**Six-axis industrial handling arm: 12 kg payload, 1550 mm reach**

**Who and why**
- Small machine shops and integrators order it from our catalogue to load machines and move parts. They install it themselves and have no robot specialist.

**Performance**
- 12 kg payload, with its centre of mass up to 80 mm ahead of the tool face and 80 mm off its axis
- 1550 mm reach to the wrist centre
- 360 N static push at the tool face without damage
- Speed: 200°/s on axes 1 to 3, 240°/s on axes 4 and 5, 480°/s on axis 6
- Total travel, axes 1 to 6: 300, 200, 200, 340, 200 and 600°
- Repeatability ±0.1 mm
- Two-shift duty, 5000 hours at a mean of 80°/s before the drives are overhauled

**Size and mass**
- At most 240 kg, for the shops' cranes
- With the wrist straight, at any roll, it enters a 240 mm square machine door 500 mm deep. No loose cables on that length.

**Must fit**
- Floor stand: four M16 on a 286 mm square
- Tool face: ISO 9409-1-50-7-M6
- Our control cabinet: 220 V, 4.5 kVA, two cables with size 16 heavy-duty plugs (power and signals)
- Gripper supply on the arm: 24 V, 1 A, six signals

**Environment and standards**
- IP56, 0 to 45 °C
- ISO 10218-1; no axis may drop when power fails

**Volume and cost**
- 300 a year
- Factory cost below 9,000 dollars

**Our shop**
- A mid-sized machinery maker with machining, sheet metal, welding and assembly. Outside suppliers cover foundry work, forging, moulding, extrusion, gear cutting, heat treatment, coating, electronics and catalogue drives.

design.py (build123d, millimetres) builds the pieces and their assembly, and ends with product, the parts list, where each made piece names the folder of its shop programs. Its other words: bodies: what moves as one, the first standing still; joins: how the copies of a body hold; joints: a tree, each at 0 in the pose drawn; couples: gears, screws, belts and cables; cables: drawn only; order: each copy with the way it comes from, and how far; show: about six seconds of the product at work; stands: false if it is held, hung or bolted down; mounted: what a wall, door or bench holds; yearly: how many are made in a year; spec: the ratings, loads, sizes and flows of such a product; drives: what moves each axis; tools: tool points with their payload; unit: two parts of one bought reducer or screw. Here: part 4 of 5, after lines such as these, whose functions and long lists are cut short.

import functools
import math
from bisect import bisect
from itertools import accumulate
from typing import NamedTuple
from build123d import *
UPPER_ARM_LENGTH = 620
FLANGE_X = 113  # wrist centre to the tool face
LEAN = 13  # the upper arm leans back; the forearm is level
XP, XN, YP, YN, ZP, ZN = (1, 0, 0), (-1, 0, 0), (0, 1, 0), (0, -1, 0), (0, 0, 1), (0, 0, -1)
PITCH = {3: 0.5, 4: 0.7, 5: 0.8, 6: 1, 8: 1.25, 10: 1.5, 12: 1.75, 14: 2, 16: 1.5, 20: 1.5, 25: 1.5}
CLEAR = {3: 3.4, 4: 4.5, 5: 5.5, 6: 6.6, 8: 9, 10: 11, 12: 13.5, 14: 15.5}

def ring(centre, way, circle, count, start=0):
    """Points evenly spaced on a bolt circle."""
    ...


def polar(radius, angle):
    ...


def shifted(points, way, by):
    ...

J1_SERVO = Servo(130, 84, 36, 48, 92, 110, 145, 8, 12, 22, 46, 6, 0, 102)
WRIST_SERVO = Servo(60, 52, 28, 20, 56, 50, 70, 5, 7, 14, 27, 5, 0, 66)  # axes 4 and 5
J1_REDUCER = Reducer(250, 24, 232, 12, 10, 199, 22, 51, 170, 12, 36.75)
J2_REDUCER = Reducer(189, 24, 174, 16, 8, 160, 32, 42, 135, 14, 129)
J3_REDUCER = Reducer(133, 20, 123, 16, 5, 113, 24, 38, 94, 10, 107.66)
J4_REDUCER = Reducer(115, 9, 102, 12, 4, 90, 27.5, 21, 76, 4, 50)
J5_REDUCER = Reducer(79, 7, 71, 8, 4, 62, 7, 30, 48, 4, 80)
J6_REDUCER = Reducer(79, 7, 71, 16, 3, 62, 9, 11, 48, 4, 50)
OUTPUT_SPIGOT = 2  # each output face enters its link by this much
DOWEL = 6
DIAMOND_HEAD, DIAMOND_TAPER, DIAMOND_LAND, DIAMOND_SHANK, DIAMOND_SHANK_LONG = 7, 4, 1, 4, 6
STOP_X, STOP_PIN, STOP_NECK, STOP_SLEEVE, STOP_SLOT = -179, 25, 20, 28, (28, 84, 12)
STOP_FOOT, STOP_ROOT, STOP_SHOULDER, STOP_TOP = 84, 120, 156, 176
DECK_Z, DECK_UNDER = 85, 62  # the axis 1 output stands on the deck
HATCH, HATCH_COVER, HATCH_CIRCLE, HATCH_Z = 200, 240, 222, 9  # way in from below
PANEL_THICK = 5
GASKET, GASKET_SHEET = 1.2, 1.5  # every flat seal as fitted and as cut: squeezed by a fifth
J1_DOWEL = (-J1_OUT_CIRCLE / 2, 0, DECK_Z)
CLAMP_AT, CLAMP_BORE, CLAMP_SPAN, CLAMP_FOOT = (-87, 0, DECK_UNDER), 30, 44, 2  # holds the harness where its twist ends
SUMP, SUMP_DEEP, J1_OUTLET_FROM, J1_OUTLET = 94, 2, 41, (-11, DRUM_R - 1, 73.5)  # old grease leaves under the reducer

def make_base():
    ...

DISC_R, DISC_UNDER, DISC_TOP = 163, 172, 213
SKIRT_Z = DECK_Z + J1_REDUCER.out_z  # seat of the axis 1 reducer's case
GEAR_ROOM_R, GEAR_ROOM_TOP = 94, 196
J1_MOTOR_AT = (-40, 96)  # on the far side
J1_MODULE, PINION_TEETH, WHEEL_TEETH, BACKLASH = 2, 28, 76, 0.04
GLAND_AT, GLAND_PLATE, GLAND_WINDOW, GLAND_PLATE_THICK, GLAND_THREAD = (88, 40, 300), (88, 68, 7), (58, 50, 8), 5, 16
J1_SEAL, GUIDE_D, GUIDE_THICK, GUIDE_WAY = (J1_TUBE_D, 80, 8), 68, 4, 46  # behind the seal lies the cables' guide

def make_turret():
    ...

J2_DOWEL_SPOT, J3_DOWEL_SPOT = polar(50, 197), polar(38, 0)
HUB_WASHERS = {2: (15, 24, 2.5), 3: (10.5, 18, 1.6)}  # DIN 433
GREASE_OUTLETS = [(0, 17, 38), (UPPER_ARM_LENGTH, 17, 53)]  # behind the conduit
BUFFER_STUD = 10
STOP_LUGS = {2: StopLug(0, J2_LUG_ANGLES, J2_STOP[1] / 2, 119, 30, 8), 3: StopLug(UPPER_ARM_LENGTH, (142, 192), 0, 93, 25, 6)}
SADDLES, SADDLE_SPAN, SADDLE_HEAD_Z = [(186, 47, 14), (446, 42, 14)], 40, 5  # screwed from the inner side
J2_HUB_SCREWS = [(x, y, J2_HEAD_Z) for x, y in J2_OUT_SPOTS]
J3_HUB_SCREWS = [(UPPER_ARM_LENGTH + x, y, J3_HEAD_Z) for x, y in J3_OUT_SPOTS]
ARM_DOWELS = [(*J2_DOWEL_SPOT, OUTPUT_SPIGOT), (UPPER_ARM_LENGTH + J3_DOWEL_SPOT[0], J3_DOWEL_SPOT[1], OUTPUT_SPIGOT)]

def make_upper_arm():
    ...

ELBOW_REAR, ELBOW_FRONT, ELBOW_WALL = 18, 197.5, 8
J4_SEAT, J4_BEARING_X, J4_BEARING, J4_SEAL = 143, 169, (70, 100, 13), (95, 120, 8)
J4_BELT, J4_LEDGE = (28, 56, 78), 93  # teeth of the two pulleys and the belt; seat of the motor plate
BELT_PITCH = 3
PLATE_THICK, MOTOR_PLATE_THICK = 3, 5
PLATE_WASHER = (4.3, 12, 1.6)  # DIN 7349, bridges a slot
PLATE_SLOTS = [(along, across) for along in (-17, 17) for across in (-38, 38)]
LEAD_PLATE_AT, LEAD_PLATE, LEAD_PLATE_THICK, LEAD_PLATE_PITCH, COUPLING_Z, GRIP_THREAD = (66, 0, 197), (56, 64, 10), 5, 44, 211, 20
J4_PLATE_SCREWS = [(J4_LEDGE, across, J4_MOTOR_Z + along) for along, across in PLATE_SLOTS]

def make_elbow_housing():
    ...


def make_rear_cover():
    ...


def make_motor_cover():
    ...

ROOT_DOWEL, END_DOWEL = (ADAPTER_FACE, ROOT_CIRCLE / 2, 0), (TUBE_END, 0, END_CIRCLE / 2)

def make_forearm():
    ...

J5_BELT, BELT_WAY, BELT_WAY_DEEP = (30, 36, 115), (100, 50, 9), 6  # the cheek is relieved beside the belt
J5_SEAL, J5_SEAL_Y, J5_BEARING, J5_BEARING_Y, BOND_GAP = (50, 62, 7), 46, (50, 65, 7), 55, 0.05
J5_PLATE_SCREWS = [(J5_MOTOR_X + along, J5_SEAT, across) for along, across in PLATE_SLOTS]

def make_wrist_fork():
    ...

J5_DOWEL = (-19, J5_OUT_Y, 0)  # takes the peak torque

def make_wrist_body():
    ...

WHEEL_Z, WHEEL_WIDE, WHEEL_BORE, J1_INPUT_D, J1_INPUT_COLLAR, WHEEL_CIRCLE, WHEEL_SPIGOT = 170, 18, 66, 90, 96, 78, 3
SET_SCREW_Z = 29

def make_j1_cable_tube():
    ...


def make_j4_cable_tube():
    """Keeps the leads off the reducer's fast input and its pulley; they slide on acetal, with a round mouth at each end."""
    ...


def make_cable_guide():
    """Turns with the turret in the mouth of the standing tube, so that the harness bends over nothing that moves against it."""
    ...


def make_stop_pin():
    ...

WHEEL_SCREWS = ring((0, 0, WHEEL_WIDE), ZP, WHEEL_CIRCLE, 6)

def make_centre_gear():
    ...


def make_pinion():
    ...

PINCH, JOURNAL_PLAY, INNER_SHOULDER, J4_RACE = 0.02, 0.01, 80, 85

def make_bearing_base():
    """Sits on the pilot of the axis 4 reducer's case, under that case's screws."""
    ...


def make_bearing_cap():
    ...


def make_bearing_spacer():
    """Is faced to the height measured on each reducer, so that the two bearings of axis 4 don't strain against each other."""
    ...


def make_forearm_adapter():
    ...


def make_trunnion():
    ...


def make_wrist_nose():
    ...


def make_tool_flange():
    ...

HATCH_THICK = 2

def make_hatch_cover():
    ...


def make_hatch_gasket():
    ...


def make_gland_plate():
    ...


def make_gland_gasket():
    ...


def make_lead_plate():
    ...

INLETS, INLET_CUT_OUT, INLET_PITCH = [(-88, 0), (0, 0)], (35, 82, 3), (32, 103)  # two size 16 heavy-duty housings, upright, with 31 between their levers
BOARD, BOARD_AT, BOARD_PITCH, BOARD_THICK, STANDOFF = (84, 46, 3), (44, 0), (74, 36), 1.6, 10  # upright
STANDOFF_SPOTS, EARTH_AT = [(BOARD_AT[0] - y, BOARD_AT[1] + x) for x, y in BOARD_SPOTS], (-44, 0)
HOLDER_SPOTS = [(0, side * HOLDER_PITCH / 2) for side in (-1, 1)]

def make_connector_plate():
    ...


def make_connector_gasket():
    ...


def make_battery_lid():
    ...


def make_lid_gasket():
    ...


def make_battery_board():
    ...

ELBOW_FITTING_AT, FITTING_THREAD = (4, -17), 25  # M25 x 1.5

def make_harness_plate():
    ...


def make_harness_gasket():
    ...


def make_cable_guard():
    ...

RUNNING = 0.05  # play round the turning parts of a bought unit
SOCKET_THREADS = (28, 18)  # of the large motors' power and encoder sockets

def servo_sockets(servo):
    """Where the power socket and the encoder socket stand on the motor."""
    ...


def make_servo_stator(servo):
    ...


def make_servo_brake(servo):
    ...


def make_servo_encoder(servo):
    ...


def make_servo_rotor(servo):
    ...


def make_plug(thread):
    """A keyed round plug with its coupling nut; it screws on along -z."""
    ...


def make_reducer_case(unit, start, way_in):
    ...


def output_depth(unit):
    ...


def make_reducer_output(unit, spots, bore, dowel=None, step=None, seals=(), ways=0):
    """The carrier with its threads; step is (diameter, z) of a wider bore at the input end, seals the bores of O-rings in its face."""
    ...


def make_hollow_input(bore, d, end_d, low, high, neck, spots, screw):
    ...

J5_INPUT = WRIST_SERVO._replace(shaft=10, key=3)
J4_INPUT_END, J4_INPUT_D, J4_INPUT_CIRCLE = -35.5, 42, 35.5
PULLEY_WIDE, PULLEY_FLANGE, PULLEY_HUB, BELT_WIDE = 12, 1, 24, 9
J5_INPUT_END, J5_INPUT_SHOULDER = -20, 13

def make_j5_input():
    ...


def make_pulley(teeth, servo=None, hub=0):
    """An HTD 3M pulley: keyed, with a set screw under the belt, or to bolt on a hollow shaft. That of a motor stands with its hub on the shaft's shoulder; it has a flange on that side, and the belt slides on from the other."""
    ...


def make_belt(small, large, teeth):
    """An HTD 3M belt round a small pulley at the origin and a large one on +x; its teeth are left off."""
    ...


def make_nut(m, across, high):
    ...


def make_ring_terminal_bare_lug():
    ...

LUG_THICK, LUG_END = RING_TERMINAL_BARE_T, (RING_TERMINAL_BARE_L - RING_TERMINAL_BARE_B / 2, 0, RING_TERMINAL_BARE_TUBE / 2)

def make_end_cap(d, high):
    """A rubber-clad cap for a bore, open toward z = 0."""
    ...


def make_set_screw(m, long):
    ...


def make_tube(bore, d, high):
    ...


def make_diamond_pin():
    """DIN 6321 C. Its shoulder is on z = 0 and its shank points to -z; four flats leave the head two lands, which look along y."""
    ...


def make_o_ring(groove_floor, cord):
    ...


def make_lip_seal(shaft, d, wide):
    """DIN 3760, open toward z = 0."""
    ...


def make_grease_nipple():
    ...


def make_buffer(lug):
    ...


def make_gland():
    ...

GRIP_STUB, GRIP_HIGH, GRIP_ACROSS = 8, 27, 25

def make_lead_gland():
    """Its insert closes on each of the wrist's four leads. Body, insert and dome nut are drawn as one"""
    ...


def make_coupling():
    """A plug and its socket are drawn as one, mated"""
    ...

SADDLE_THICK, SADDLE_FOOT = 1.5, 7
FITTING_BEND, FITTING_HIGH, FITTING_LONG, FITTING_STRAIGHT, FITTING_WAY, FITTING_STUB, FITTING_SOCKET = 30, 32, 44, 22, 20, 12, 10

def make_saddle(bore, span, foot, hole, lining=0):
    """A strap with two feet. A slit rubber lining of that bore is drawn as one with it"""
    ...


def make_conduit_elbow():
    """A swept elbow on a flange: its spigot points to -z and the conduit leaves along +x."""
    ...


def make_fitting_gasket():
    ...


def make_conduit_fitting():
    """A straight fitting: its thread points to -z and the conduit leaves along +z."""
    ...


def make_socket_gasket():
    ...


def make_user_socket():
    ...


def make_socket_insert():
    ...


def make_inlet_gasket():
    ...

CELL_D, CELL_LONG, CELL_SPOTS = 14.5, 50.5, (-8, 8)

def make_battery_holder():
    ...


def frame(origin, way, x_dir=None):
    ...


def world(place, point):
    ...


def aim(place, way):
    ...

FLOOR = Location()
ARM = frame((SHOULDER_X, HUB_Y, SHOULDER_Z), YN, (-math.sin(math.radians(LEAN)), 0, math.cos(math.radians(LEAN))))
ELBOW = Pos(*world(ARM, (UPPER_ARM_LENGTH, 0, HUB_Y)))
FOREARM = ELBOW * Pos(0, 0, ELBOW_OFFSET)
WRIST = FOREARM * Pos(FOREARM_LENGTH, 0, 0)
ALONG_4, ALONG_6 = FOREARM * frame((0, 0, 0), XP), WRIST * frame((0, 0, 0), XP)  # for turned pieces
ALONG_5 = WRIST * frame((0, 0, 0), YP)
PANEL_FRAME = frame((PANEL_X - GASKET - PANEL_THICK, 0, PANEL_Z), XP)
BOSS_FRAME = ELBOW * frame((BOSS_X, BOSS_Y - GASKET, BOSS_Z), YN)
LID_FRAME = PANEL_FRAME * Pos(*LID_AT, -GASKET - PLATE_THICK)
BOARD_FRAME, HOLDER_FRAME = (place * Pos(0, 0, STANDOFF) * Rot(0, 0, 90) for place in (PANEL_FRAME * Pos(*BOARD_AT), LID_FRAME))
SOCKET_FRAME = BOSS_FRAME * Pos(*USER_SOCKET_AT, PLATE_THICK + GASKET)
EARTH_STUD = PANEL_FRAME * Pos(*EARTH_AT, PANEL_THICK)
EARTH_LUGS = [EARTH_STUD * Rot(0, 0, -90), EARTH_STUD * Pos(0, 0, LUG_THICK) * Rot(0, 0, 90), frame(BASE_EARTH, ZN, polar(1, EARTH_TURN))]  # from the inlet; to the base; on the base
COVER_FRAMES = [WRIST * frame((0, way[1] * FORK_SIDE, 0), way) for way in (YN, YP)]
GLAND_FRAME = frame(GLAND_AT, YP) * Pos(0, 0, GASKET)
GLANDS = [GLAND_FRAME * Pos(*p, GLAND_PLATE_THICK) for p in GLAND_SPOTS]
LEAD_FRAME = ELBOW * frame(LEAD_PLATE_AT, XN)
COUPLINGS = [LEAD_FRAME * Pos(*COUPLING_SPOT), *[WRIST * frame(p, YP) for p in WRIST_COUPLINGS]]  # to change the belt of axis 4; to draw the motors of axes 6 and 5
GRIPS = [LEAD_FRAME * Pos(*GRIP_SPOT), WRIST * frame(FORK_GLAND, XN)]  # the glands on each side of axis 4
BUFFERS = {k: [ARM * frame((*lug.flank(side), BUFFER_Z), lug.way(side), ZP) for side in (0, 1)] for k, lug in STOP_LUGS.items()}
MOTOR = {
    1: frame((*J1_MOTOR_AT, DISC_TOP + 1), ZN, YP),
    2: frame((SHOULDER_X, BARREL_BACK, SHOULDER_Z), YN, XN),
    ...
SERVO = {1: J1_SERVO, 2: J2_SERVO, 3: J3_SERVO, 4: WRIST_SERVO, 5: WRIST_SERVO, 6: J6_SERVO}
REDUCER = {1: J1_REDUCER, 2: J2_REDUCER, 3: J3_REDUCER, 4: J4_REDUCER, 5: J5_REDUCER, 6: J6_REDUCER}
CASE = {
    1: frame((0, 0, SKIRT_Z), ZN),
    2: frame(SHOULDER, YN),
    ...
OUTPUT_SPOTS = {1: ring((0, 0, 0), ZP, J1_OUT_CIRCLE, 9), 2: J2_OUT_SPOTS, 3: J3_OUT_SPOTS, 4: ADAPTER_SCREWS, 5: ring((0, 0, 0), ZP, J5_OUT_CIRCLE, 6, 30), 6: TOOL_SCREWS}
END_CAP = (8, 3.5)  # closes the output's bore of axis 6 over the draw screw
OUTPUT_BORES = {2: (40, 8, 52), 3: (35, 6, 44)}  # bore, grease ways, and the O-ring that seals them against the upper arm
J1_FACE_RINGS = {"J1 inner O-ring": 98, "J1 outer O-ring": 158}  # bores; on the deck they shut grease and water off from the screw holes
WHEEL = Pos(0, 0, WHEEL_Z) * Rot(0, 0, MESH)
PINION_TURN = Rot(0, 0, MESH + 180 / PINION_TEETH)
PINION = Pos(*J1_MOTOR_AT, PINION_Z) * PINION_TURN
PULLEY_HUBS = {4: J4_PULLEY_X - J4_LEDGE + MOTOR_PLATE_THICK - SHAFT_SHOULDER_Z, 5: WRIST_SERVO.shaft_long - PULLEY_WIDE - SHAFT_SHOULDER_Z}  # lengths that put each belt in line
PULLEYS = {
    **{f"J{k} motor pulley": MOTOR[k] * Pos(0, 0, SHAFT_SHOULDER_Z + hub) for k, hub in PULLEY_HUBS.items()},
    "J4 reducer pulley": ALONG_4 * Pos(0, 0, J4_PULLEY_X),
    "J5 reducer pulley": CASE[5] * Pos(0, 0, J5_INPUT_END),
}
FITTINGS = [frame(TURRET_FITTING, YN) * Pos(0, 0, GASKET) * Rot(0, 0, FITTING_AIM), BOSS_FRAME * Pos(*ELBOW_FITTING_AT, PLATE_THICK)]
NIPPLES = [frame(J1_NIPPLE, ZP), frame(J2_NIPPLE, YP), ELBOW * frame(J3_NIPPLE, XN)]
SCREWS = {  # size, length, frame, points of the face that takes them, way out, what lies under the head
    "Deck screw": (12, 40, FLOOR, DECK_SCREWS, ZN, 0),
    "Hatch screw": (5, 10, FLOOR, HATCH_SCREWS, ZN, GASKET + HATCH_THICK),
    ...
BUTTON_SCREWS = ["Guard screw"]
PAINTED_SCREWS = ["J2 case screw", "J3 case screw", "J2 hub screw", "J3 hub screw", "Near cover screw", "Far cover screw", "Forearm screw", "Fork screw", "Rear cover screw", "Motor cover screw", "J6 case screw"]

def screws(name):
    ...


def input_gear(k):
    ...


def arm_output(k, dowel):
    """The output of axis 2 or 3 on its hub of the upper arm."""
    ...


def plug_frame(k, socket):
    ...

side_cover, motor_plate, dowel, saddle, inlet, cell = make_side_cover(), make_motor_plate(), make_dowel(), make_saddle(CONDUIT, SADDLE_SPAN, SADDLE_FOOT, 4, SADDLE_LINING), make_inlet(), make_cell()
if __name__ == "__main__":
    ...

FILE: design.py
    gland, coupling, hub_plug, buffers = make_gland(), make_coupling(), make_set_screw(8, 8), {k: make_buffer(lug) for k, lug in STOP_LUGS.items()}
    lead_gland, nipple, standoff, pulley_screw = make_lead_gland(), make_grease_nipple(), make_tube(3, 4.2, STANDOFF), make_set_screw(4, 4)
    power_plug, encoder_plug = (make_plug(thread) for thread in SOCKET_THREADS)
    washers, plate_washer, diamond_pin = {k: make_tube(*size) for k, size in HUB_WASHERS.items()}, make_tube(*PLATE_WASHER), make_diamond_pin()
    assembly = Compound(children=[
        FLOOR * make_base(),  # Base-1
        Pos(STOP_X, 0) * make_stop_pin(),  # Stop pin-1
        Pos(STOP_X, 0, STOP_SHOULDER) * make_tube(STOP_NECK - 0.4, STOP_SLEEVE, STOP_TOP - STOP_SHOULDER - 1),  # Stop sleeve-1
        frame(J1_OUTLET, YP) * Pos(0, 0, -1) * make_set_screw(12, 10),  # J1 grease plug-1
        Pos(0, 0, HATCH_Z - GASKET) * make_hatch_gasket(),  # Hatch gasket-1
        Pos(0, 0, HATCH_Z - GASKET - HATCH_THICK) * make_hatch_cover(),  # Hatch cover-1
        PANEL_FRAME * make_connector_plate(),  # Connector plate-1
        PANEL_FRAME * Pos(0, 0, PANEL_THICK) * make_connector_gasket(),  # Connector gasket-1
        *[PANEL_FRAME * frame((*p, 0), ZN) * make_inlet_gasket() for p in INLETS],  # Inlet gasket
        PANEL_FRAME * frame((*INLETS[0], -GASKET), ZN) * inlet,  # Power inlet-1
        PANEL_FRAME * frame((*INLETS[1], -GASKET), ZN) * inlet,  # Signal inlet-1
        PANEL_FRAME * frame((*EARTH_AT, 0), ZN) * make_tube(6, 11, GASKET_SHEET),  # Earth screw seal-1
        *[place * make_ring_terminal_bare_lug() for place in EARTH_LUGS],  # Earth lug
        EARTH_STUD * Pos(0, 0, 2 * LUG_THICK) * make_nut(6, 10, 5.2),  # Earth nut-1
        *[PANEL_FRAME * Pos(*p) * standoff for p in STANDOFF_SPOTS],  # Standoff
        BOARD_FRAME * make_battery_board(),  # Battery board-1
        LID_FRAME * make_battery_lid(),  # Battery lid-1
        LID_FRAME * Pos(0, 0, PLATE_THICK) * make_lid_gasket(),  # Lid gasket-1
        *[LID_FRAME * Pos(*p) * standoff for p in HOLDER_SPOTS],  # Standoff
        HOLDER_FRAME * make_battery_holder(),  # Battery holder-1
        *[HOLDER_FRAME * frame((-CELL_LONG / 2, y, 9.3), XP) * cell for y in CELL_SPOTS],  # Backup cell
        FLOOR * make_j1_cable_tube(),  # J1 cable tube-1
        frame(CLAMP_AT, ZN) * make_saddle(CLAMP_BORE, CLAMP_SPAN, CLAMP_FOOT, CLEAR[5]),  # Harness clamp-1
        FLOOR * make_turret(),  # Turret-1
        CASE[1] * make_reducer_case(J1_REDUCER, 22, J1_INPUT_D + 2 * RUNNING),  # J1 reducer case-1
        CASE[1] * make_reducer_output(J1_REDUCER, OUTPUT_SPOTS[1], 66, J1_DOWEL[:2], (J1_INPUT_COLLAR + 2 * RUNNING, 10.3), J1_FACE_RINGS.values()),  # J1 reducer output-1
        Pos(0, 0, DECK_Z + 0.6) * make_o_ring(J1_FACE_RINGS["J1 inner O-ring"], 2),  # J1 inner O-ring-1
        Pos(0, 0, DECK_Z + 0.6) * make_o_ring(J1_FACE_RINGS["J1 outer O-ring"], 2),  # J1 outer O-ring-1
        WHEEL * frame((0, 0, SKIRT_Z - WHEEL_Z), ZN) * make_hollow_input(WHEEL_BORE, J1_INPUT_COLLAR, J1_INPUT_D, SKIRT_Z - WHEEL_Z - WHEEL_SPIGOT, 10, 4.3 - J1_REDUCER.behind, WHEEL_SCREWS, 5),  # J1 reducer input-1
        WHEEL * make_centre_gear(),  # Centre gear-1
        PINION * make_pinion(),  # Pinion-1
        PINION * frame((J1_SERVO.shaft / 2 + 0.42 * J1_SERVO.key + 6, 0, SET_SCREW_Z), XP) * make_set_screw(5, 6),  # Pinion set screw-1
        Pos(0, 0, GEAR_ROOM_TOP) * make_lip_seal(*J1_SEAL),  # J1 seal-1
        FLOOR * make_cable_guide(),  # Cable guide-1
        Pos(*J1_MOTOR_AT, DISC_TOP + 1) * PINION_TURN * Rot(180, 0, 0) * make_servo_rotor(J1_SERVO),  # J1 rotor-1
        MOTOR[1] * make_servo_stator(SERVO[1]),  # J1 stator-1
        MOTOR[1] * make_servo_brake(SERVO[1]),  # J1 brake-1
        MOTOR[1] * make_servo_encoder(SERVO[1]),  # J1 encoder-1
        MOTOR[2] * make_servo_stator(SERVO[2]),  # J2 stator-1
        MOTOR[2] * make_servo_brake(SERVO[2]),  # J2 brake-1
        MOTOR[2] * make_servo_encoder(SERVO[2]),  # J2 encoder-1
        MOTOR[2] * make_servo_rotor(SERVO[2]),  # J2 rotor-1
        MOTOR[3] * make_servo_stator(SERVO[3]),  # J3 stator-1
        MOTOR[3] * make_servo_brake(SERVO[3]),  # J3 brake-1
        MOTOR[3] * make_servo_encoder(SERVO[3]),  # J3 encoder-1
        MOTOR[3] * make_servo_rotor(SERVO[3]),  # J3 rotor-1
        MOTOR[4] * make_servo_stator(SERVO[4]),  # J4 stator-1
        MOTOR[4] * make_servo_brake(SERVO[4]),  # J4 brake-1
        MOTOR[4] * make_servo_encoder(SERVO[4]),  # J4 encoder-1
        MOTOR[4] * make_servo_rotor(SERVO[4]),  # J4 rotor-1
        MOTOR[5] * make_servo_stator(SERVO[5]),  # J5 stator-1
        MOTOR[5] * make_servo_brake(SERVO[5]),  # J5 brake-1
        MOTOR[5] * make_servo_encoder(SERVO[5]),  # J5 encoder-1
        MOTOR[5] * make_servo_rotor(SERVO[5]),  # J5 rotor-1
        MOTOR[6] * make_servo_stator(SERVO[6]),  # J6 stator-1
        MOTOR[6] * make_servo_brake(SERVO[6]),  # J6 brake-1
        MOTOR[6] * make_servo_encoder(SERVO[6]),  # J6 encoder-1
        MOTOR[6] * make_servo_rotor(SERVO[6]),  # J6 rotor-1
        *[plug_frame(k, 0) * power_plug for k in (1, 2)],  # Power plug
        *[plug_frame(k, 1) * encoder_plug for k in (1, 2)],  # Encoder plug
        GLAND_FRAME * Pos(0, 0, -GASKET) * make_gland_gasket(),  # Gland gasket-1
        GLAND_FRAME * make_gland_plate(),  # Gland plate-1
        *[place * gland for place in GLANDS],  # Cable gland
        FLOOR * make_cable_guard(),  # Cable guard-1
        FITTINGS[0] * Pos(0, 0, -GASKET) * make_fitting_gasket(),  # Conduit elbow gasket-1
        FITTINGS[0] * make_conduit_elbow(),  # Conduit elbow-1
        CASE[2] * make_reducer_case(J2_REDUCER, 11.25, OUTPUT_BORES[2][2]),  # J2 reducer case-1
        arm_output(2, J2_DOWEL_SPOT),  # J2 reducer output-1
        input_gear(2),  # J2 reducer input-1
        ARM * Pos(0, 0, OUTPUT_SPIGOT - 0.6) * make_o_ring(OUTPUT_BORES[2][2], 2),  # J2 hub O-ring-1
        ARM * make_upper_arm(),  # Upper arm-1
        *[place * buffers[2] for place in BUFFERS[2]],  # J2 buffer
        *[place * buffers[3] for place in BUFFERS[3]],  # J3 buffer
        *[ARM * Pos(*p) * hub_plug for p in GREASE_OUTLETS],  # Hub grease plug
        *[ARM * Pos(*p) * washers[2] for p in J2_HUB_SCREWS],  # J2 hub washer
        *[ARM * Pos(*p) * washers[3] for p in J3_HUB_SCREWS],  # J3 hub washer
        *[ARM * Pos(*p) * saddle for p in SADDLES],  # Conduit saddle
        ELBOW * make_elbow_housing(),  # Elbow housing-1
        CASE[3] * make_reducer_case(J3_REDUCER, 11.25, OUTPUT_BORES[3][2]),  # J3 reducer case-1
        arm_output(3, J3_DOWEL_SPOT),  # J3 reducer output-1
        input_gear(3),  # J3 reducer input-1
        ARM * Pos(UPPER_ARM_LENGTH, 0, OUTPUT_SPIGOT - 0.6) * make_o_ring(OUTPUT_BORES[3][2], 2),  # J3 hub O-ring-1
        ELBOW * make_motor_cover(),  # Motor cover-1
        ELBOW * make_rear_cover(),  # Rear cover-1
        BOSS_FRAME * Pos(0, 0, -GASKET) * make_harness_gasket(),  # Harness gasket-1
        BOSS_FRAME * make_harness_plate(),  # Harness plate-1
        FITTINGS[1] * make_conduit_fitting(),  # Conduit fitting-1
        BOSS_FRAME * frame((*ELBOW_FITTING_AT, 0), ZN) * make_nut(FITTING_THREAD, 29, 4),  # Lock nut-1
        SOCKET_FRAME * Pos(0, 0, -GASKET) * make_socket_gasket(),  # Socket gasket-1
        SOCKET_FRAME * make_user_socket(),  # User socket-1
        SOCKET_FRAME * Pos(0, 0, 8) * make_socket_insert(),  # User socket insert-1
        CASE[4] * make_reducer_case(J4_REDUCER, 15, 35 + 2 * RUNNING),  # J4 reducer case-1
        CASE[4] * make_reducer_output(J4_REDUCER, OUTPUT_SPOTS[4], 35 + 2 * RUNNING),  # J4 reducer output-1
        CASE[4] * make_hollow_input(29, 35, J4_INPUT_D, J4_INPUT_END, J4_REDUCER.out_z + 1, -J4_REDUCER.behind - 0.3, ring((0, 0, 0), ZP, J4_INPUT_CIRCLE, 6), 3),  # J4 reducer input-1
        *[MOTOR[k] * motor_plate for k in (4, 5)],  # Motor plate
        *[ELBOW * frame(p, XN) * Pos(0, 0, MOTOR_PLATE_THICK) * plate_washer for p in J4_PLATE_SCREWS],  # J4 plate washer
        *[WRIST * frame(p, YN) * Pos(0, 0, MOTOR_PLATE_THICK) * plate_washer for p in J5_PLATE_SCREWS],  # J5 plate washer
        PULLEYS["J4 motor pulley"] * make_pulley(J4_BELT[0], WRIST_SERVO, PULLEY_HUBS[4]),  # J4 motor pulley-1
        PULLEYS["J4 reducer pulley"] * make_pulley(J4_BELT[1]),  # J4 reducer pulley-1
        PULLEYS["J4 motor pulley"] * Pos(0, 0, PULLEY_WIDE / 2) * make_belt(*J4_BELT),  # J4 belt-1
        ALONG_4 * make_bearing_base(),  # Bearing base-1
        ALONG_4 * make_bearing_spacer(),  # Bearing spacer-1
        ALONG_4 * Pos(0, 0, J4_BEARING_X) * make_tube(J4_RACE + 2 * RUNNING, *J4_BEARING[1:]),  # J4 bearing outer ring-1
        ALONG_4 * Pos(0, 0, J4_BEARING_X) * make_tube(J4_BEARING[0], J4_RACE, J4_BEARING[2]),  # J4 bearing inner ring-1
        ALONG_4 * make_bearing_cap(),  # Bearing cap-1
        ALONG_4 * frame((0, 0, ELBOW_FRONT), ZN) * make_lip_seal(*J4_SEAL),  # J4 seal-1
        LEAD_FRAME * make_lead_plate(),  # Lead plate-1
        *[place * lead_gland for place in GRIPS],  # Lead gland
        *[place * coupling for place in COUPLINGS],  # Lead coupling
        ALONG_4 * make_forearm_adapter(),  # Forearm adapter-1
        ALONG_4 * make_j4_cable_tube(),  # J4 cable tube-1
        FOREARM * make_forearm(),  # Forearm-1
        WRIST * make_wrist_fork(),  # Wrist fork-1
        *[place * side_cover for place in COVER_FRAMES],  # Side cover
        CASE[5] * make_reducer_case(J5_REDUCER, 22.5, J5_INPUT_SHOULDER + 2 * RUNNING),  # J5 reducer case-1
        CASE[5] * make_reducer_output(J5_REDUCER, OUTPUT_SPOTS[5], 8, (J5_DOWEL[0], 0), (29, 14.3)),  # J5 reducer output-1
        CASE[5] * make_j5_input(),  # J5 reducer input-1
        PULLEYS["J5 motor pulley"] * make_pulley(J5_BELT[0], WRIST_SERVO, PULLEY_HUBS[5]),  # J5 motor pulley-1
        PULLEYS["J5 reducer pulley"] * make_pulley(J5_BELT[1], J5_INPUT),  # J5 reducer pulley-1
        PULLEYS["J5 motor pulley"] * Pos(0, 0, PULLEY_WIDE / 2) * Rot(0, 0, 180) * make_belt(*J5_BELT),  # J5 belt-1
        *[PULLEYS[name] * frame((0, d / 2 + 4, PULLEY_WIDE / 2), YP) * pulley_screw for name, d in (("J4 motor pulley", WRIST_SERVO.shaft), ("J5 motor pulley", WRIST_SERVO.shaft), ("J5 reducer pulley", J5_INPUT.shaft))],  # Pulley set screw
        ALONG_5 * Pos(0, 0, J5_SEAL_Y) * make_lip_seal(*J5_SEAL),  # J5 seal-1
        ALONG_5 * Pos(0, 0, J5_BEARING_Y) * make_tube(57.6, *J5_BEARING[1:]),  # J5 bearing outer ring-1
        ALONG_5 * Pos(0, 0, J5_BEARING_Y) * make_tube(J5_BEARING[0], 57.5, J5_BEARING[2]),  # J5 bearing inner ring-1
        ALONG_5 * make_trunnion(),  # Trunnion-1
        WRIST * make_wrist_body(),  # Wrist body-1
        ALONG_6 * make_wrist_nose(),  # Wrist nose-1
        CASE[6] * make_reducer_case(J6_REDUCER, 11.25, 19),  # J6 reducer case-1
        CASE[6] * make_reducer_output(J6_REDUCER, OUTPUT_SPOTS[6], END_CAP[0], None, (18.6, 4.3)),  # J6 reducer output-1
        input_gear(6),  # J6 reducer input-1
        CASE[6] * Pos(0, 0, J6_REDUCER.out_z - END_CAP[1]) * make_end_cap(*END_CAP),  # J6 end cap-1
        ALONG_6 * make_tool_flange(),  # Tool flange-1
        Pos(*J1_DOWEL) * diamond_pin,  # Diamond pin-1
        *[ARM * frame(p, ZN, (*spot, 0)) * diamond_pin for p, spot in zip(ARM_DOWELS, (J2_DOWEL_SPOT, J3_DOWEL_SPOT))],  # Diamond pin

        FOREARM * frame(ROOT_DOWEL, XP) * Pos(0, 0, -8) * dowel,  # Dowel-4
        FOREARM * frame(END_DOWEL, XN) * Pos(0, 0, -10) * dowel,  # Dowel-5
        WRIST * frame(J5_DOWEL, YN) * Pos(0, 0, -8) * dowel,  # Dowel-6
        CASE[1] * Pos(0, 0, -8) * make_o_ring(REDUCER[1].body - 3.2, 2),  # J1 reducer O-ring-1
        CASE[2] * Pos(0, 0, -8) * make_o_ring(REDUCER[2].body - 3.2, 2),  # J2 reducer O-ring-1
        CASE[3] * Pos(0, 0, -8) * make_o_ring(REDUCER[3].body - 3.2, 2),  # J3 reducer O-ring-1
        MOTOR[1] * Pos(0, 0, 2.6) * make_o_ring(SERVO[1].pilot - 2.4, 1.5),  # J1 motor O-ring-1
        MOTOR[2] * Pos(0, 0, 2.6) * make_o_ring(SERVO[2].pilot - 2.4, 1.5),  # J2 motor O-ring-1
        MOTOR[3] * Pos(0, 0, 2.6) * make_o_ring(SERVO[3].pilot - 2.4, 1.5),  # J3 motor O-ring-1
        *[place * nipple for place in NIPPLES],  # Grease nipple
        *screws("Deck screw"),  # Deck screw
        *screws("Hatch screw"),  # Hatch screw
        *screws("Panel screw"),  # Panel screw
        *screws("Inlet screw"),  # Inlet screw
        *screws("Earth screw"),  # Earth screw
        *screws("Base earth screw"),  # Base earth screw
        *screws("Board screw"),  # Board screw
        *screws("Holder screw"),  # Holder screw
        *screws("Lid screw"),  # Lid screw
        *screws("J1 case screw"),  # J1 case screw
        *screws("Centre gear screw"),  # Centre gear screw
        *screws("J1 motor screw"),  # J1 motor screw
        *screws("Clamp screw"),  # Clamp screw
        *screws("Gland plate screw"),  # Gland plate screw
        *screws("Conduit elbow screw"),  # Conduit elbow screw
        *screws("Guard screw"),  # Guard screw
        *screws("J2 case screw"),  # J2 case screw
        *screws("J2 motor screw"),  # J2 motor screw
        *screws("J2 draw screw"),  # J2 draw screw
        *screws("J2 hub screw"),  # J2 hub screw
        *screws("Saddle screw"),  # Saddle screw
        *screws("J3 hub screw"),  # J3 hub screw
        *screws("J3 case screw"),  # J3 case screw
        *screws("J3 motor screw"),  # J3 motor screw
        *screws("J3 draw screw"),  # J3 draw screw
        *screws("Motor cover screw"),  # Motor cover screw
        *screws("Rear cover screw"),  # Rear cover screw
        *screws("Harness plate screw"),  # Harness plate screw
        *screws("Socket screw"),  # Socket screw
        *screws("J4 case screw"),  # J4 case screw
        *screws("Bearing cap screw"),  # Bearing cap screw
        *screws("J4 pulley screw"),  # J4 pulley screw
        *screws("J4 motor screw"),  # J4 motor screw
        *screws("J4 plate screw"),  # J4 plate screw
        *screws("Lead plate screw"),  # Lead plate screw
        *screws("Elbow coupling screw"),  # Elbow coupling screw
        *screws("Adapter screw"),  # Adapter screw
        *screws("Cable tube screw"),  # Cable tube screw
        *screws("Forearm screw"),  # Forearm screw
        *screws("Fork screw"),  # Fork screw
        *screws("J5 case screw"),  # J5 case screw
        *screws("J5 motor screw"),  # J5 motor screw
        *screws("J5 plate screw"),  # J5 plate screw
        *screws("Wrist coupling screw"),  # Wrist coupling screw
        *screws("Near cover screw"),  # Near cover screw
        *screws("Far cover screw"),  # Far cover screw
        *screws("J5 output screw"),  # J5 output screw
        *screws("Trunnion screw"),  # Trunnion screw
        *screws("J6 motor screw"),  # J6 motor screw
        *screws("J6 case screw"),  # J6 case screw
        *screws("J6 draw screw"),  # J6 draw screw
        *screws("Flange screw"),  # Flange screw
    ])

# ---------------------------------------------------------------- the product
YELLOW, BLACK = "#f0cf14 paint", "#2e2e30 paint"
IRON, ALUMINIUM = "ductile iron", "aluminium A356"  # the foundry delivers the aluminium castings in T6, and tests every turret by ultrasound


def made(name, material, finish):
    return {name: {"folder": name.lower().replace(" ", "_"), "material": material, "finish": finish}}


def bought(what, material, finish, grams, **more):
    return {"bought": what, "material": material, "finish": finish, "grams": grams, **more}


def thread(d, start, way, deep, male=False, pitch=None):
    return {"male": male, "d": d, "pitch": pitch or PITCH[d], "from": list(start), "to": list(shifted([start], way, deep)[0])}


def all_of(*names):
    """Every copy of these screws."""
    return [f"{name}-{k + 1}" for name in names for k in range(len(SCREWS[name][3]))]


def one(*names):
    return [f"{name}-1" for name in names]


def some(name, *numbers):
    return [f"{name}-{k}" for k in numbers]


MOTOR_DATA = {1: (1500, 4.8, 7000), 2: (2400, 7.7, 11200), 3: (1000, 3.2, 4000), 4: (200, 0.64, 1300), 5: (200, 0.64, 1300), 6: (100, 0.32, 700)}  # W, N m at 3000 rpm, grams
REDUCER_DATA = {  # kind, rated and peak N m, grams
    1: ("cycloidal reducer, hollow unit 100C", 980, 2450, 19500),
    2: ("cycloidal reducer, compact unit 80N with input gear", 784, 1960, 9300),
    3: ("cycloidal reducer, compact unit 25N with input gear", 245, 612, 3800),
    4: ("strain wave reducer, hollow unit 25", 39, 98, 2000),
    5: ("strain wave reducer, high-torque shaft unit 17", 29, 56, 720),
    6: ("strain wave reducer, flat unit 17", 11, 23, 580),
}
FIRST_STAGE = {1: WHEEL_TEETH / PINION_TEETH, 4: J4_BELT[1] / J4_BELT[0], 5: J5_BELT[1] / J5_BELT[0]}
SENSE = {1: 1, 2: -1, 3: -1, 4: -1, 5: 1, 6: -1}  # of each input about its case's axis: a cycloidal output turns with it, a strain wave output against it
SPEED = {1: 250, 2: 223, 3: 257, 4: 272, 5: 275, 6: 540}
EFFICIENCY, OVERLOAD = 0.75, 3
PAYLOAD, TOOL_POINT = 12, world(WRIST, (FLANGE_X, 0, 0))


def drive_pieces(k):
    servo, unit, (watts, torque, grams), (kind, rated, _, weight) = SERVO[k], REDUCER[k], MOTOR_DATA[k], REDUCER_DATA[k]
    motor = f"AC servo motor for axis {k}, {servo.frame} frame, 220 V {watts} W, {torque} N m, 5000 rpm at most, with shaft seal, 24 V brake and 17-bit absolute encoder"
    reducer = f"{kind}, {unit.ratio} to 1, {rated} N m"
    sockets = [{"threads": [thread(d, shifted([p], XP, 16)[0], XN, 12, True, 1.5)]} if k < 3 else {} for d, p in zip(SOCKET_THREADS, servo_sockets(servo))]
    input_threads = {1: [thread(5, (*p[:2], SKIRT_Z - WHEEL_Z - WHEEL_SPIGOT), ZP, 12) for p in WHEEL_SCREWS], 4: [thread(3, p, ZP, 7.2) for p in ring((0, 0, J4_INPUT_END), ZP, J4_INPUT_CIRCLE, 6)]}
    return {
        f"J{k} stator": bought(motor, "aluminium and steel", BLACK, round(0.55 * grams)),
        f"J{k} rotor": bought(motor, "steel", "bright steel", round(0.22 * grams), threads=[thread(servo.draw, (0, 0, servo.shaft_long), ZN, 3 * servo.draw)] if servo.draw else []),
        f"J{k} brake": bought(motor, "steel", BLACK, round(0.18 * grams), **sockets[0]),
        f"J{k} encoder": bought(motor, "aluminium", BLACK, round(0.05 * grams), **sockets[1]),
        f"J{k} reducer case": bought(reducer, "alloy steel", YELLOW if k in (2, 3, 6) else "grey steel", round(0.475 * weight)),
        f"J{k} reducer output": bought(reducer, "bearing steel", "bright steel", round(0.49 * weight), threads=[thread(unit.out_screw, (*p[:2], unit.out_z), ZN, output_depth(unit)) for p in OUTPUT_SPOTS[k]]),
        f"J{k} reducer input": bought(reducer, "alloy steel", "bright steel", round(0.035 * weight), threads=input_threads.get(k, [])),
    }


def keyed_pulley(teeth, bore, grams, hub=0):
    tip, form = teeth * BELT_PITCH / math.tau - 0.4, f"one flange, hub {hub:g} long" if hub else "two flanges"
    return bought(f"timing pulley HTD 3M, {teeth} teeth, 9 wide, {form}, bore {bore} with keyway", "aluminium", "bright aluminium", grams, threads=[thread(4, (0, tip, PULLEY_WIDE / 2), YN, tip - bore / 2)])


def belt(teeth, grams):
    return bought(f"timing belt HTD 3M, 9 wide, endless, {teeth * BELT_PITCH} long", "rubber", "black rubber", grams, flexible=True)


def threaded_plug(m, long, finish, grams):
    return bought(f"screw plug M{m} x {long}, hex socket, with sealing coat", "steel", finish, grams, threads=[thread(m, (0, 0, 0), ZN, long, True)])


USER_SOCKET = "round socket MIL-DTL-5015 size 18, 10 poles, 24 V 5 A, square flange"
BEARINGS = {4: ("crossed roller bearing 70 x 100 x 13, split outer ring, sealed and preloaded, 27.7 kN", 190, 160), 5: ("thin section bearing 6810-2RS, 50 x 65 x 7, 6.6 kN", 28, 24)}  # and the grams of its rings
PIECES = {
    **made("Base", IRON, YELLOW), **made("Turret", IRON, YELLOW), **made("Upper arm", IRON, YELLOW),
    **made("Elbow housing", ALUMINIUM, YELLOW), **made("Rear cover", ALUMINIUM, YELLOW), **made("Motor cover", ALUMINIUM, YELLOW),
    **made("Forearm", ALUMINIUM, YELLOW), **made("Wrist fork", ALUMINIUM, YELLOW), **made("Side cover", ALUMINIUM, YELLOW), **made("Wrist body", ALUMINIUM, YELLOW),
    **made("Wrist nose", "aluminium 6061-T6", YELLOW), **made("Tool flange", "steel C45", "blackened steel"),
    **made("Forearm adapter", "steel C45", "blackened steel"), **made("Trunnion", "steel C45", "blackened steel"),
    **made("J1 cable tube", "steel C45", "blackened steel"), **made("J4 cable tube", "acetal (POM)", "black plastic"),
    **made("Centre gear", "alloy steel 42CrMo4", "bright steel"), **made("Pinion", "alloy steel 42CrMo4", "bright steel"),
    **made("Motor plate", "mild steel S235", "zinc steel"), **made("Hatch cover", "steel DC01", "zinc steel"), **made("Connector plate", "mild steel S235", BLACK),
    **made("Harness plate", "mild steel S235", BLACK), **made("Cable guard", "mild steel S235", BLACK), **made("Connector gasket", "rubber NBR", "black rubber"),
    **made("Hatch gasket", "rubber NBR", "black rubber"), **made("Harness gasket", "rubber NBR", "black rubber"), **made("Gland gasket", "rubber NBR", "black rubber"),
    **made("Gland plate", "mild steel S235", BLACK), **made("Cable guide", "acetal (POM)", "black plastic"), **made("Stop pin", "steel C45", "blackened steel"),
    **made("Lead plate", "mild steel S235", "zinc steel"), **made("Battery board", "FR4", "green plastic"), **made("Battery lid", "mild steel S235", BLACK), **made("Lid gasket", "rubber NBR", "black rubber"),
    **made("Bearing base", "steel C45", "blackened steel"), **made("Bearing cap", "steel C45", "blackened steel"), **made("Bearing spacer", "steel C45", "blackened steel"),
    **{name: piece for k in SERVO for name, piece in drive_pieces(k).items()},
    **{name: {"bought": f"{'ISO7380' if name in BUTTON_SCREWS else 'ISO4762'} M{m}x{long}", "finish": YELLOW if name in PAINTED_SCREWS else "blackened steel"} for name, (m, long, *_) in SCREWS.items()},
    **{f"J{k} reducer O-ring": {"bought": f"ORING {REDUCER[k].body - 4}x2", "material": "rubber NBR"} for k in (1, 2, 3)},
    **{f"J{k} motor O-ring": {"bought": f"ORING {SERVO[k].pilot - 3}x1.5", "material": "rubber NBR"} for k in (1, 2, 3)},
    **{name: {"bought": f"ORING {bore}x2", "material": "rubber NBR"} for name, bore in J1_FACE_RINGS.items()},
    **{f"J{k} hub O-ring": {"bought": f"ORING {bore}x2", "material": "rubber NBR"} for k, (_, _, bore) in OUTPUT_BORES.items()},
    **{f"J{k} hub washer": bought("hardened washer DIN 433, {} x {} x {}, 300 HV".format(*size), "steel", YELLOW, grams) for (k, size), grams in zip(HUB_WASHERS.items(), (5, 2))},
    **{f"J{k} plate washer": bought("thick washer DIN 7349, {} x {} x {}".format(*PLATE_WASHER), "steel", "zinc steel", 1.2) for k in (4, 5)},
    "J6 end cap": bought("end cap seal {} x {}, nbr".format(*END_CAP), "rubber", "black rubber", 0.2),
    **{f"J{k} seal": bought("rotary shaft seal {} x {} x {}, type A, nbr".format(*size), "rubber", "black rubber", grams) for k, size, grams in ((1, J1_SEAL, 35), (4, J4_SEAL, 60), (5, J5_SEAL, 14))},
    "J4 motor pulley": keyed_pulley(J4_BELT[0], WRIST_SERVO.shaft, 16, PULLEY_HUBS[4]),
    "J5 motor pulley": keyed_pulley(J5_BELT[0], WRIST_SERVO.shaft, 22, PULLEY_HUBS[5]),
    "J5 reducer pulley": keyed_pulley(J5_BELT[1], J5_INPUT.shaft, 26),
    "J4 reducer pulley": bought(f"timing pulley HTD 3M, {J4_BELT[1]} teeth, 9 wide, bore 29, flange mounted", "aluminium", "bright aluminium", 45),
    "J4 belt": belt(J4_BELT[2], 5), "J5 belt": belt(J5_BELT[2], 7),
    **{f"J{k} bearing {side} ring": bought(what, "bearing steel", "ground steel", grams) for k, (what, *rings) in BEARINGS.items() for side, grams in zip(("outer", "inner"), rings)},
    "Pinion set screw": {"bought": "ISO4026 M5x6"}, "Pulley set screw": {"bought": "ISO4026 M4x4"}, "Dowel": {"bought": "ISO2338 6x16"},
    "Diamond pin": bought(f"diamond locating pin DIN 6321 C, head {DOWEL} g6 x {DIAMOND_HEAD}, shank {DIAMOND_SHANK} n6 x {DIAMOND_SHANK_LONG}, hardened and ground", "steel", "ground steel", 1.4),
    "Standoff": {"bought": f"STANDOFF M3x{STANDOFF}"}, "Cable gland": {"bought": f"GLAND M{GLAND_THREAD}", "finish": "#2e2e30 plastic"},
    "J1 grease plug": threaded_plug(12, 10, "zinc steel", 6), "Hub grease plug": threaded_plug(8, 8, YELLOW, 2),
    "Grease nipple": bought("grease nipple DIN 71412 A, M6", "steel", "zinc steel", 3, threads=[thread(6, (0, 0, 0), ZN, 5.5, True)]),
    **{f"J{k} buffer": bought(f"polyurethane buffer {lug.buffer} x {lug.buffer}, 92 Shore A, on a steel plate with stud M{lug.stud} x {BUFFER_STUD}", "TPU", "#f0cf14 plastic", grams, threads=[thread(lug.stud, (0, 0, 0), ZN, BUFFER_STUD, True)])
       for (k, lug), grams in zip(STOP_LUGS.items(), (38, 23))},  # pad, plate and stud are drawn as one
    "Stop sleeve": bought(f"polyurethane sleeve {STOP_NECK} x {STOP_SLEEVE}, 92 Shore A", "TPU", "#f0cf14 plastic", 7),
    "Lead coupling": bought("latching plug and socket, 24 poles, 250 V 5 A, with two ears for M3", "PA6", "black plastic", 12),
    "Lead gland": bought("cable gland M20 x 1.5 with a sealing insert for four leads of 4 to 5, nylon", "PA6", "#2e2e30 plastic", 13, threads=[thread(GRIP_THREAD, (0, 0, 0), ZN, GRIP_STUB, True)]),
    "Harness clamp": bought(f"cushioned saddle clamp {CLAMP_BORE}, for two M5", "steel", "zinc steel", 18),
    "Earth lug": bought("bare ring terminal 6 mm2, M6", "copper, tinned", "tin", 2.1), "Earth nut": {"bought": "ISO4032 M6"},
    "Socket gasket": bought("flange gasket for a size 18 round socket, nbr", "rubber", "black rubber", 1),
    "Conduit saddle": bought("rubber-lined conduit saddle 30 with two M4 threads", "aluminium", "bright aluminium", 9, threads=[thread(4, (0, side * SADDLE_SPAN / 2, 0), ZP, SADDLE_FOOT) for side in (-1, 1)]),
    "Conduit elbow": bought("swept conduit elbow 90 degrees, with flange for two M5 and lead grip, for conduit 30, IP67", "PA6-GF30", "#2e2e30 plastic", 36),
    "Conduit elbow gasket": bought("flange gasket for a conduit elbow 30, nbr", "rubber", "black rubber", 2),
    "Conduit fitting": bought("straight conduit fitting, M25 x 1.5 with sealing ring and lead grip, for conduit 30, IP67", "PA6", "#2e2e30 plastic", 14, threads=[thread(FITTING_THREAD, (0, 0, 0), ZN, FITTING_STUB, True)]),
    "Lock nut": bought("gland lock nut M25 x 1.5", "brass", "nickel", 9, threads=[thread(FITTING_THREAD, (0, 0, 0), ZP, 4)]),
    "User socket": bought(USER_SOCKET, "aluminium", "bright aluminium", 36), "User socket insert": bought(USER_SOCKET, "PA6", "black plastic", 8),
    "Power plug": bought("keyed round motor plug, 6 poles, 500 V 30 A", "aluminium", BLACK, 70, threads=[thread(SOCKET_THREADS[0], (0, 0, 0), ZP, 10, pitch=1.5)]),
    "Encoder plug": bought("keyed round encoder plug, 9 poles, shielded", "aluminium", BLACK, 35, threads=[thread(SOCKET_THREADS[1], (0, 0, 0), ZP, 10, pitch=1.5)]),
    "Power inlet": bought("heavy-duty connector size 16, bulkhead housing with two levers and 40 pin insert, 500 V 16 A, IP66", "aluminium", "grey paint", 260),
    "Signal inlet": bought("heavy-duty connector size 16, bulkhead housing with two levers and 72 pin signal insert, IP66", "aluminium", "grey paint", 240),
    "Inlet gasket": bought("flange gasket for a size 16 bulkhead housing, nbr", "rubber", "black rubber", 3),
    "Earth screw seal": bought("sealing washer for M6, 6 x 11 x 1.5, nbr", "rubber", "black rubber", 0.1),
    "Battery holder": bought("battery holder 2 x AA, two leads for each cell, with plug", "PP", "black plastic", 14),
    "Backup cell": bought("lithium cell ER14505, 3.6 V 2.4 Ah, primary", "steel", "blue plastic", 18),
}


def motor_of(k):
    return one(f"J{k} stator", f"J{k} brake", f"J{k} encoder")


def hub_washers(k):
    return some(f"J{k} hub washer", *range(1, 7))


def plate_washers(k):
    return some(f"J{k} plate washer", *range(1, len(PLATE_SLOTS) + 1))


def reducer_of(k):
    return one(f"J{k} reducer case", f"J{k} reducer output", f"J{k} reducer input")


BODIES = {
    "base": one("Base"),
    "turret": [*one("Turret", "J1 reducer case", "J1 seal", "Cable guide", "Gland gasket", "Gland plate", "Cable guard", "J2 reducer case", "J1 reducer O-ring", "J2 reducer O-ring", "J1 motor O-ring", "J2 motor O-ring"),
               *one("Conduit elbow", "Conduit elbow gasket"), *motor_of(1), *motor_of(2), *some("Cable gland", 1, 2, 3, 4), *[c for name in ("Power plug", "Encoder plug", "Grease nipple") for c in some(name, 1, 2)],
               *all_of("J1 case screw", "J1 motor screw", "Gland plate screw", "Conduit elbow screw", "Guard screw", "J2 case screw", "J2 motor screw")],
    "upper arm": [*one("Upper arm", "J2 reducer output", "J3 reducer output", "J2 hub O-ring", "J3 hub O-ring"), *[c for name in ("J2 buffer", "J3 buffer", "Hub grease plug", "Conduit saddle") for c in some(name, 1, 2)],
                  *some("Diamond pin", 2, 3), *hub_washers(2), *hub_washers(3), *all_of("J2 hub screw", "J3 hub screw", "Saddle screw")],
    "elbow": [*one("Elbow housing", "J3 reducer case", "J4 reducer case", "Motor cover", "Rear cover", "Harness gasket", "Harness plate", "Lock nut", "Socket gasket", "User socket", "User socket insert", "Motor plate", "J4 belt", "J4 seal", "J3 reducer O-ring", "J3 motor O-ring"),
              *one("Bearing base", "Bearing cap", "J4 bearing outer ring", "Lead plate", "Lead gland", "Lead coupling", "Conduit fitting"), *motor_of(3), *motor_of(4), *plate_washers(4), "Grease nipple-3",
              *all_of("J3 case screw", "J3 motor screw", "Motor cover screw", "Rear cover screw", "Harness plate screw", "Socket screw", "J4 case screw", "Bearing cap screw", "J4 motor screw", "J4 plate screw", "Lead plate screw", "Elbow coupling screw")],
    "forearm": [*one("Forearm", "Wrist fork", "Bearing spacer", "Forearm adapter", "J4 cable tube", "J4 reducer output", "J4 bearing inner ring", "J5 reducer case", "J5 belt", "J5 seal", "J5 bearing outer ring"),
                *some("Side cover", 1, 2), "Motor plate-2", "Lead gland-2", *some("Lead coupling", 2, 3), *some("Dowel", 4, 5), *motor_of(5),
                *plate_washers(5), *all_of("Adapter screw", "Cable tube screw", "Forearm screw", "Fork screw", "J5 case screw", "J5 motor screw", "J5 plate screw", "Wrist coupling screw", "Near cover screw", "Far cover screw")],
    "wrist": [*one("Wrist body", "Wrist nose", "Trunnion", "J5 bearing inner ring", "J5 reducer output", "J6 reducer case"), "Dowel-6", *motor_of(6), *all_of("J5 output screw", "Trunnion screw", "J6 motor screw", "J6 case screw")],
    "flange": [*one("Tool flange", "J6 reducer output", "J6 end cap"), *all_of("Flange screw")],
    "J1 input": [*one("J1 reducer input", "Centre gear"), *all_of("Centre gear screw")],
    "J1 rotor": one("J1 rotor", "Pinion", "Pinion set screw"),
    **{f"J{k} rotor": one(f"J{k} rotor", f"J{k} reducer input", f"J{k} draw screw") for k in (2, 3, 6)},
    "J4 input": [*one("J4 reducer input", "J4 reducer pulley"), *all_of("J4 pulley screw")],
    "J4 rotor": one("J4 rotor", "J4 motor pulley", "Pulley set screw"),
    "J5 input": [*one("J5 reducer input", "J5 reducer pulley"), "Pulley set screw-3"],
    "J5 rotor": [*one("J5 rotor", "J5 motor pulley"), "Pulley set screw-2"],
}
LINKS = ["base", "turret", "upper arm", "elbow", "forearm", "wrist", "flange"]
CARRIER = {1: "turret", 2: "turret", 3: "elbow", 4: "elbow", 5: "forearm", 6: "wrist"}  # the link that carries each motor
AXES = {  # direction, and range from this pose: axis 2 turns 145 forward and 80 back from upright, axis 3 145 up and 75 down from square
    1: (ZP, [-170, 170]),
    2: (YP, [LEAN - 80, LEAN + 145]),
    3: (YN, [LEAN - 75, LEAN + 145]),
    4: (XP, [-190, 190]),
    5: (YN, [-110, 110]),
    6: (XP, [-360, 360]),
}


def hinge(name, on, moves, place, axis=None, **more):
    return {"name": name, "type": "hinge", "on": on, "moves": moves, "at": list(place.position), "axis": list(axis or aim(place, ZP)), **more}


def drive(k):
    at_joint = MOTOR_DATA[k][1] * REDUCER[k].ratio * FIRST_STAGE.get(k, 1) * EFFICIENCY
    return {"joint": f"J{k}", "by": one(f"J{k} stator", f"J{k} rotor"), "rated": int(min(at_joint, REDUCER_DATA[k][1])), "peak": int(min(OVERLOAD * at_joint, REDUCER_DATA[k][2])), "speed": SPEED[k], "brake": True}


def put(copies, way=None, travel=0, **more):
    return {"put": copies, **({"from": list(way), "travel": travel} if way else {}), **more}


def drive_in(name, travel=None):
    _, long, place, _, way, _ = SCREWS[name]
    return put(all_of(name), aim(place, way), travel or long + 60)


def drive_in_pockets(name):
    """Screws that are laid into the forearm's pockets from the side, then driven along it."""
    _, long, _, points, way, _ = SCREWS[name]
    return [put([copy], path=[[(long + 1) * way[0], 0, 0], [0, y, z]]) for copy, (_, y, z) in zip(all_of(name), points)]


def group(name, *steps):
    return {"group": name, "steps": list(steps)}


def whole_motor(k):
    return [*motor_of(k), f"J{k} rotor-1"]


def stretched_on(name):
    """An O-ring is stretched over its pilot into the groove, for which "opened" is the nearest word"""
    return put(one(name), in_place="opened")


# The harness is drawn through before the clamp, the glands, the plates and the covers close over it; it is no step here
ORDER = [
    put(one("Base")),
    put(one("Diamond pin"), ZP, 120),
    put(one("Stop pin"), ZP, 100), put(one("Stop sleeve"), ZP, 30), put(one("J1 grease plug"), YP, 30),
    group("axis 1 reducer", put(reducer_of(1)), stretched_on("J1 reducer O-ring"), put(one(*J1_FACE_RINGS), ZN, 20), put(one("Centre gear"), ZP, 40), drive_in("Centre gear screw")),
    group("turret", put(one("Turret")), put(one("Cable guide"), ZN, 100), put(one("J1 seal"), ZN, 90), put(["@axis 1 reducer"], ZN, 100), drive_in("J1 case screw")),
    put(["@turret"], ZP, 140),
    drive_in("Deck screw", 130),
    put(one("J1 cable tube"), ZN, 240),
    put(one("Harness clamp"), ZN, 90), drive_in("Clamp screw", 90),
    put(["Earth lug-3"], ZN, 90), drive_in("Base earth screw"),
    group("axis 1 motor", put(whole_motor(1)), stretched_on("J1 motor O-ring"), put(one("Pinion"), ZN, 60), put(one("Pinion set screw"), aim(PINION, XP), 100)),
    put(["@axis 1 motor"], ZP, 440),
    drive_in("J1 motor screw", 400),
    group("axis 2 reducer", put(reducer_of(2)), stretched_on("J2 reducer O-ring")),
    put(["@axis 2 reducer"], YN, 180),
    drive_in("J2 case screw"),
    put(["Grease nipple-2"], YP, 200),
    group("axis 2 motor", put(whole_motor(2)), stretched_on("J2 motor O-ring")),
    put(["@axis 2 motor"], YP, 280),
    drive_in("J2 motor screw", 280),
    drive_in("J2 draw screw"), put(one("J2 hub O-ring"), YN, 80),
    put(one("Grease nipple"), ZP, 400),
    group("gland plate", put(one("Gland plate")), put(some("Cable gland", 1, 2, 3, 4), YP, 30)),
    put(one("Gland gasket"), YP, 200), put(["@gland plate"], YP, 200), drive_in("Gland plate screw", 200),
    put(one("Power plug", "Encoder plug"), YP, 80),
    put(["Power plug-2", "Encoder plug-2"], XN, 320),
    put(one("Conduit elbow gasket"), YN, 90), put(one("Conduit elbow"), YN, 90), drive_in("Conduit elbow screw", 90),
    group("upper arm", put(one("Upper arm")), put(some("Diamond pin", 2, 3), YP, 40), put(some("Hub grease plug", 1, 2), YN, 50),
          *[put([f"J{k} buffer-{n + 1}"], path=[aim(place, (0, 0, BUFFER_STUD + 1)), [0, 60, 0]]) for k, pair in BUFFERS.items() for n, place in enumerate(pair)],
          *[put([f"Conduit saddle-{k + 1}"], path=[aim(ARM, move) for move in (*way, (0, 0, 70))]) for k, way in enumerate((((0, 0, 7), (-74, -14, 0)), ((0, 0, 3), (66, -16, 7))))], drive_in("Saddle screw")),
    put(["@upper arm"], YN, 120),
    put(hub_washers(2), YN, 50), drive_in("J2 hub screw"),
    group("axis 3 reducer", put(reducer_of(3)), stretched_on("J3 reducer O-ring")),
    group("axis 3 motor", put(whole_motor(3)), stretched_on("J3 motor O-ring")),
    group("axis 4 reducer", put(reducer_of(4)), put(one("J4 reducer pulley"), XN, 30), drive_in("J4 pulley screw")),
    group("axis 4 motor", put(whole_motor(4)), put(one("Motor plate"), XP, 50), drive_in("J4 motor screw", 130), put(one("J4 motor pulley"), XP, 30), put(one("Pulley set screw"), aim(MOTOR[4], YP), 60)),
    group("adapter", put(one("Forearm adapter")), put(one("J4 cable tube"), XP, 120), drive_in("Cable tube screw"), put(["Dowel-4"], XP, 30)),
    group("lead plate", put(one("Lead plate")), put(one("Lead gland"), XN, 20), put(one("Lead coupling"), XN, 40), drive_in("Elbow coupling screw")),
    group("elbow", put(one("Elbow housing")), put(["@axis 3 reducer"], YN, 90), drive_in("J3 case screw"), put(["Grease nipple-3"], XN, 30),
          put(["@axis 3 motor"], YP, 160), drive_in("J3 motor screw", 190), drive_in("J3 draw screw"), put(one("J3 hub O-ring"), YN, 30), put(["@axis 4 reducer"], XP, 110), put(one("Bearing base"), XP, 60), drive_in("J4 case screw"),
          put(one("J4 belt"), in_place="wound"), put(["@lead plate"], XN, 160), drive_in("Lead plate screw", 160), put(["@axis 4 motor"], XN, 230), put(plate_washers(4), XN, 210), drive_in("J4 plate screw", 210),
          put(one("Bearing spacer"), XP, 50), put(one("J4 bearing outer ring", "J4 bearing inner ring"), XP, 40), put(one("Bearing cap"), XP, 40), drive_in("Bearing cap screw"),
          put(one("J4 seal"), XP, 30), put(["@adapter"], XP, 130), drive_in("Adapter screw")),
    put(["@elbow"], YP, 320),
    put(hub_washers(3), YN, 50), drive_in("J3 hub screw"),
    group("axis 5 motor", put(whole_motor(5)), put(["Motor plate-2"], YN, 50), drive_in("J5 motor screw", 130), put(one("J5 motor pulley"), YN, 30), put(["Pulley set screw-2"], aim(MOTOR[5], YP), 60)),
    group("axis 5 reducer", put(reducer_of(5)), put(one("J5 reducer pulley"), YN, 30), put(["Pulley set screw-3"], aim(CASE[5], YP), 60)),
    group("axis 6", put(one("Wrist nose")), put(whole_motor(6), XN, 40), drive_in("J6 motor screw", 120), put(reducer_of(6), XP, 40), drive_in("J6 draw screw"), put(one("J6 end cap"), XP, 20)),
    group("trunnion", put(one("Trunnion")), put(one("J5 bearing outer ring", "J5 bearing inner ring"), YN, 40)),
    group("wrist", put(one("Wrist fork")), put(["Dowel-5"], XN, 30), put(["Lead gland-2"], XN, 30), put(one("J5 seal"), YP, 40), put(one("Wrist body"), XP, 120), put(["Dowel-6"], YN, 70),
          put(["@axis 5 reducer"], YN, 60), drive_in("J5 case screw"), drive_in("J5 output screw", 120),
          put(["@trunnion"], YP, 50), drive_in("Trunnion screw"), put(["@axis 6"], XP, 130), drive_in("J6 case screw"), put(some("Lead coupling", 2, 3), YP, 30), drive_in("Wrist coupling screw"),
          put(one("Tool flange"), XP, 30), drive_in("Flange screw"), put(["@axis 5 motor"], YN, 150), put(one("J5 belt"), in_place="wound"), put(plate_washers(5), YN, 40), drive_in("J5 plate screw")),
    put(one("Forearm"), XP, 40),
    *drive_in_pockets("Forearm screw"),
    put(["@wrist"], XP, 40),
    *drive_in_pockets("Fork screw"),
    group("harness plate", put(one("Harness plate")), put(one("Socket gasket"), YN, 20), put(one("User socket", "User socket insert"), YN, 30), drive_in("Socket screw"), put(one("Conduit fitting"), YN, 30), put(one("Lock nut"), YP, 30)),
    put(one("Harness gasket"), YN, 120),
    put(["@harness plate"], YN, 120),
    drive_in("Harness plate screw"),
    group("connector plate", put(one("Connector plate")), put(some("Standoff", 1, 2, 3, 4), XN, 20), put(some("Inlet gasket", 1, 2), XN, 20), put(one("Power inlet", "Signal inlet"), XN, 40), drive_in("Inlet screw"),
          put(one("Earth screw seal"), XN, 20), drive_in("Earth screw"), put(["Earth lug-1"], XP, 30), put(["Earth lug-2"], XP, 30), put(one("Earth nut"), XP, 30),
          put(one("Battery board"), XP, 30), drive_in("Board screw")),
    put(one("Connector gasket"), XN, 20),
    put(["@connector plate"], XN, 60),
    drive_in("Panel screw"),
    group("battery lid", put(one("Battery lid")), put(some("Standoff", 5, 6), XN, 20), put(one("Battery holder"), XP, 30), drive_in("Holder screw"), put(some("Backup cell", 1, 2), XP, 30)),
    put(one("Lid gasket"), XN, 40), put(["@battery lid"], XN, 60), drive_in("Lid screw"),
    put(one("Hatch gasket"), ZN, 30), put(one("Hatch cover"), ZN, 30), drive_in("Hatch screw"),
    put(one("Cable guard"), path=[[0, -60, 0]]), drive_in("Guard screw"),
    put(one("Motor cover"), YP, 100), drive_in("Motor cover screw"),
    put(one("Rear cover"), XN, 120), drive_in("Rear cover screw"),
    put(one("Side cover"), YN, 140), drive_in("Near cover screw"),
    put(["Side cover-2"], YP, 140), drive_in("Far cover screw"),
]

# Supply, all from the cabinet (4.5 kVA), which holds the main switch and the breakers; the cables inside are:
#   motors    3 x 220 V from one servo amplifier each, by the power inlet: axis 1 8 A (24 peak) and axis 2 12 A (32, held to its
#             reducer's peak) on 2.5 mm2 and two pins a phase, axis 3 4 A (10) on 1 mm2, axes 4 and 5 1.6 A (4.8) and axis 6 1 A (3) on 0.5 mm2
#   earth     from the power inlet to a stud on the connector plate and on to the base; each motor's cable earths the link that carries it; every lug is lacquered once tightened
#   brakes    24 V, 0.3 to 0.9 A each, from each amplifier's brake output, on a pair in the motor's cable
#   encoders  5 V, 0.1 A each, and a data pair to each amplifier, by the signal inlet; 3.6 V, 50 uA each, from the battery board
#   user      24 V, 1.5 A and eight signals from the cabinet's I/O, by the signal inlet to the socket on the elbow
#   stop      the two-channel stop circuit in the cabinet opens the amplifiers' contactor and the 24 V of the brakes
# The leads are single, and lie loose in their bundle. Behind the connector plate each has over 100 mm to spare. Those of the wrist are parted
# by a coupling in the elbow and by two under the far cover; the motors of axes 5 and 6 are plugged on the bench, and come out with their tails.
# Between the clamp under the deck and the turret's fittings 0.7 m twist, by 245 degrees a metre at most; between the two glands of axis 4 0.84 m, by 226.
def run(d, *legs, finish="#2e2e30 rubber"):
    """A cable; each leg is a link, a frame, and (point, direction) pairs in that frame."""
    return {"d": d, "finish": finish, "through": [[link, world(place, p), list(Vector(aim(place, way)).normalized())] for link, place, *stops in legs for p, way in stops]}


def bundle(across, *legs):
    """Frames along the middle of a bundle, with their links; their x starts across it, and follows its bends without twist."""
    frames, before, across = [], None, Vector(across)
    for link, point, way in run(0, *legs)["through"]:
        way = Vector(way)
        if before and before.cross(way).length > 1e-6:
            across = across.rotate(Axis((0, 0, 0), before.cross(way)), before.get_angle(way))
        frames.append((link, Plane(origin=point, x_dir=across, z_dir=way).location))
        before = way
    return frames


def through_elbow():
    """The middle of the conduit elbow, from its spigot to its socket."""
    c, s = polar(1, 45)
    return (("turret", FITTINGS[0], ((0, 0, -FITTING_STUB), ZP), ((0, 0, FITTING_HIGH - FITTING_BEND), ZP), ((FITTING_BEND * (1 - c), 0, FITTING_HIGH - FITTING_BEND * (1 - s)), (s, 0, c)),
             ((FITTING_LONG - FITTING_SOCKET, 0, FITTING_HIGH), XP), ((FITTING_LONG, 0, FITTING_HIGH), XP)))
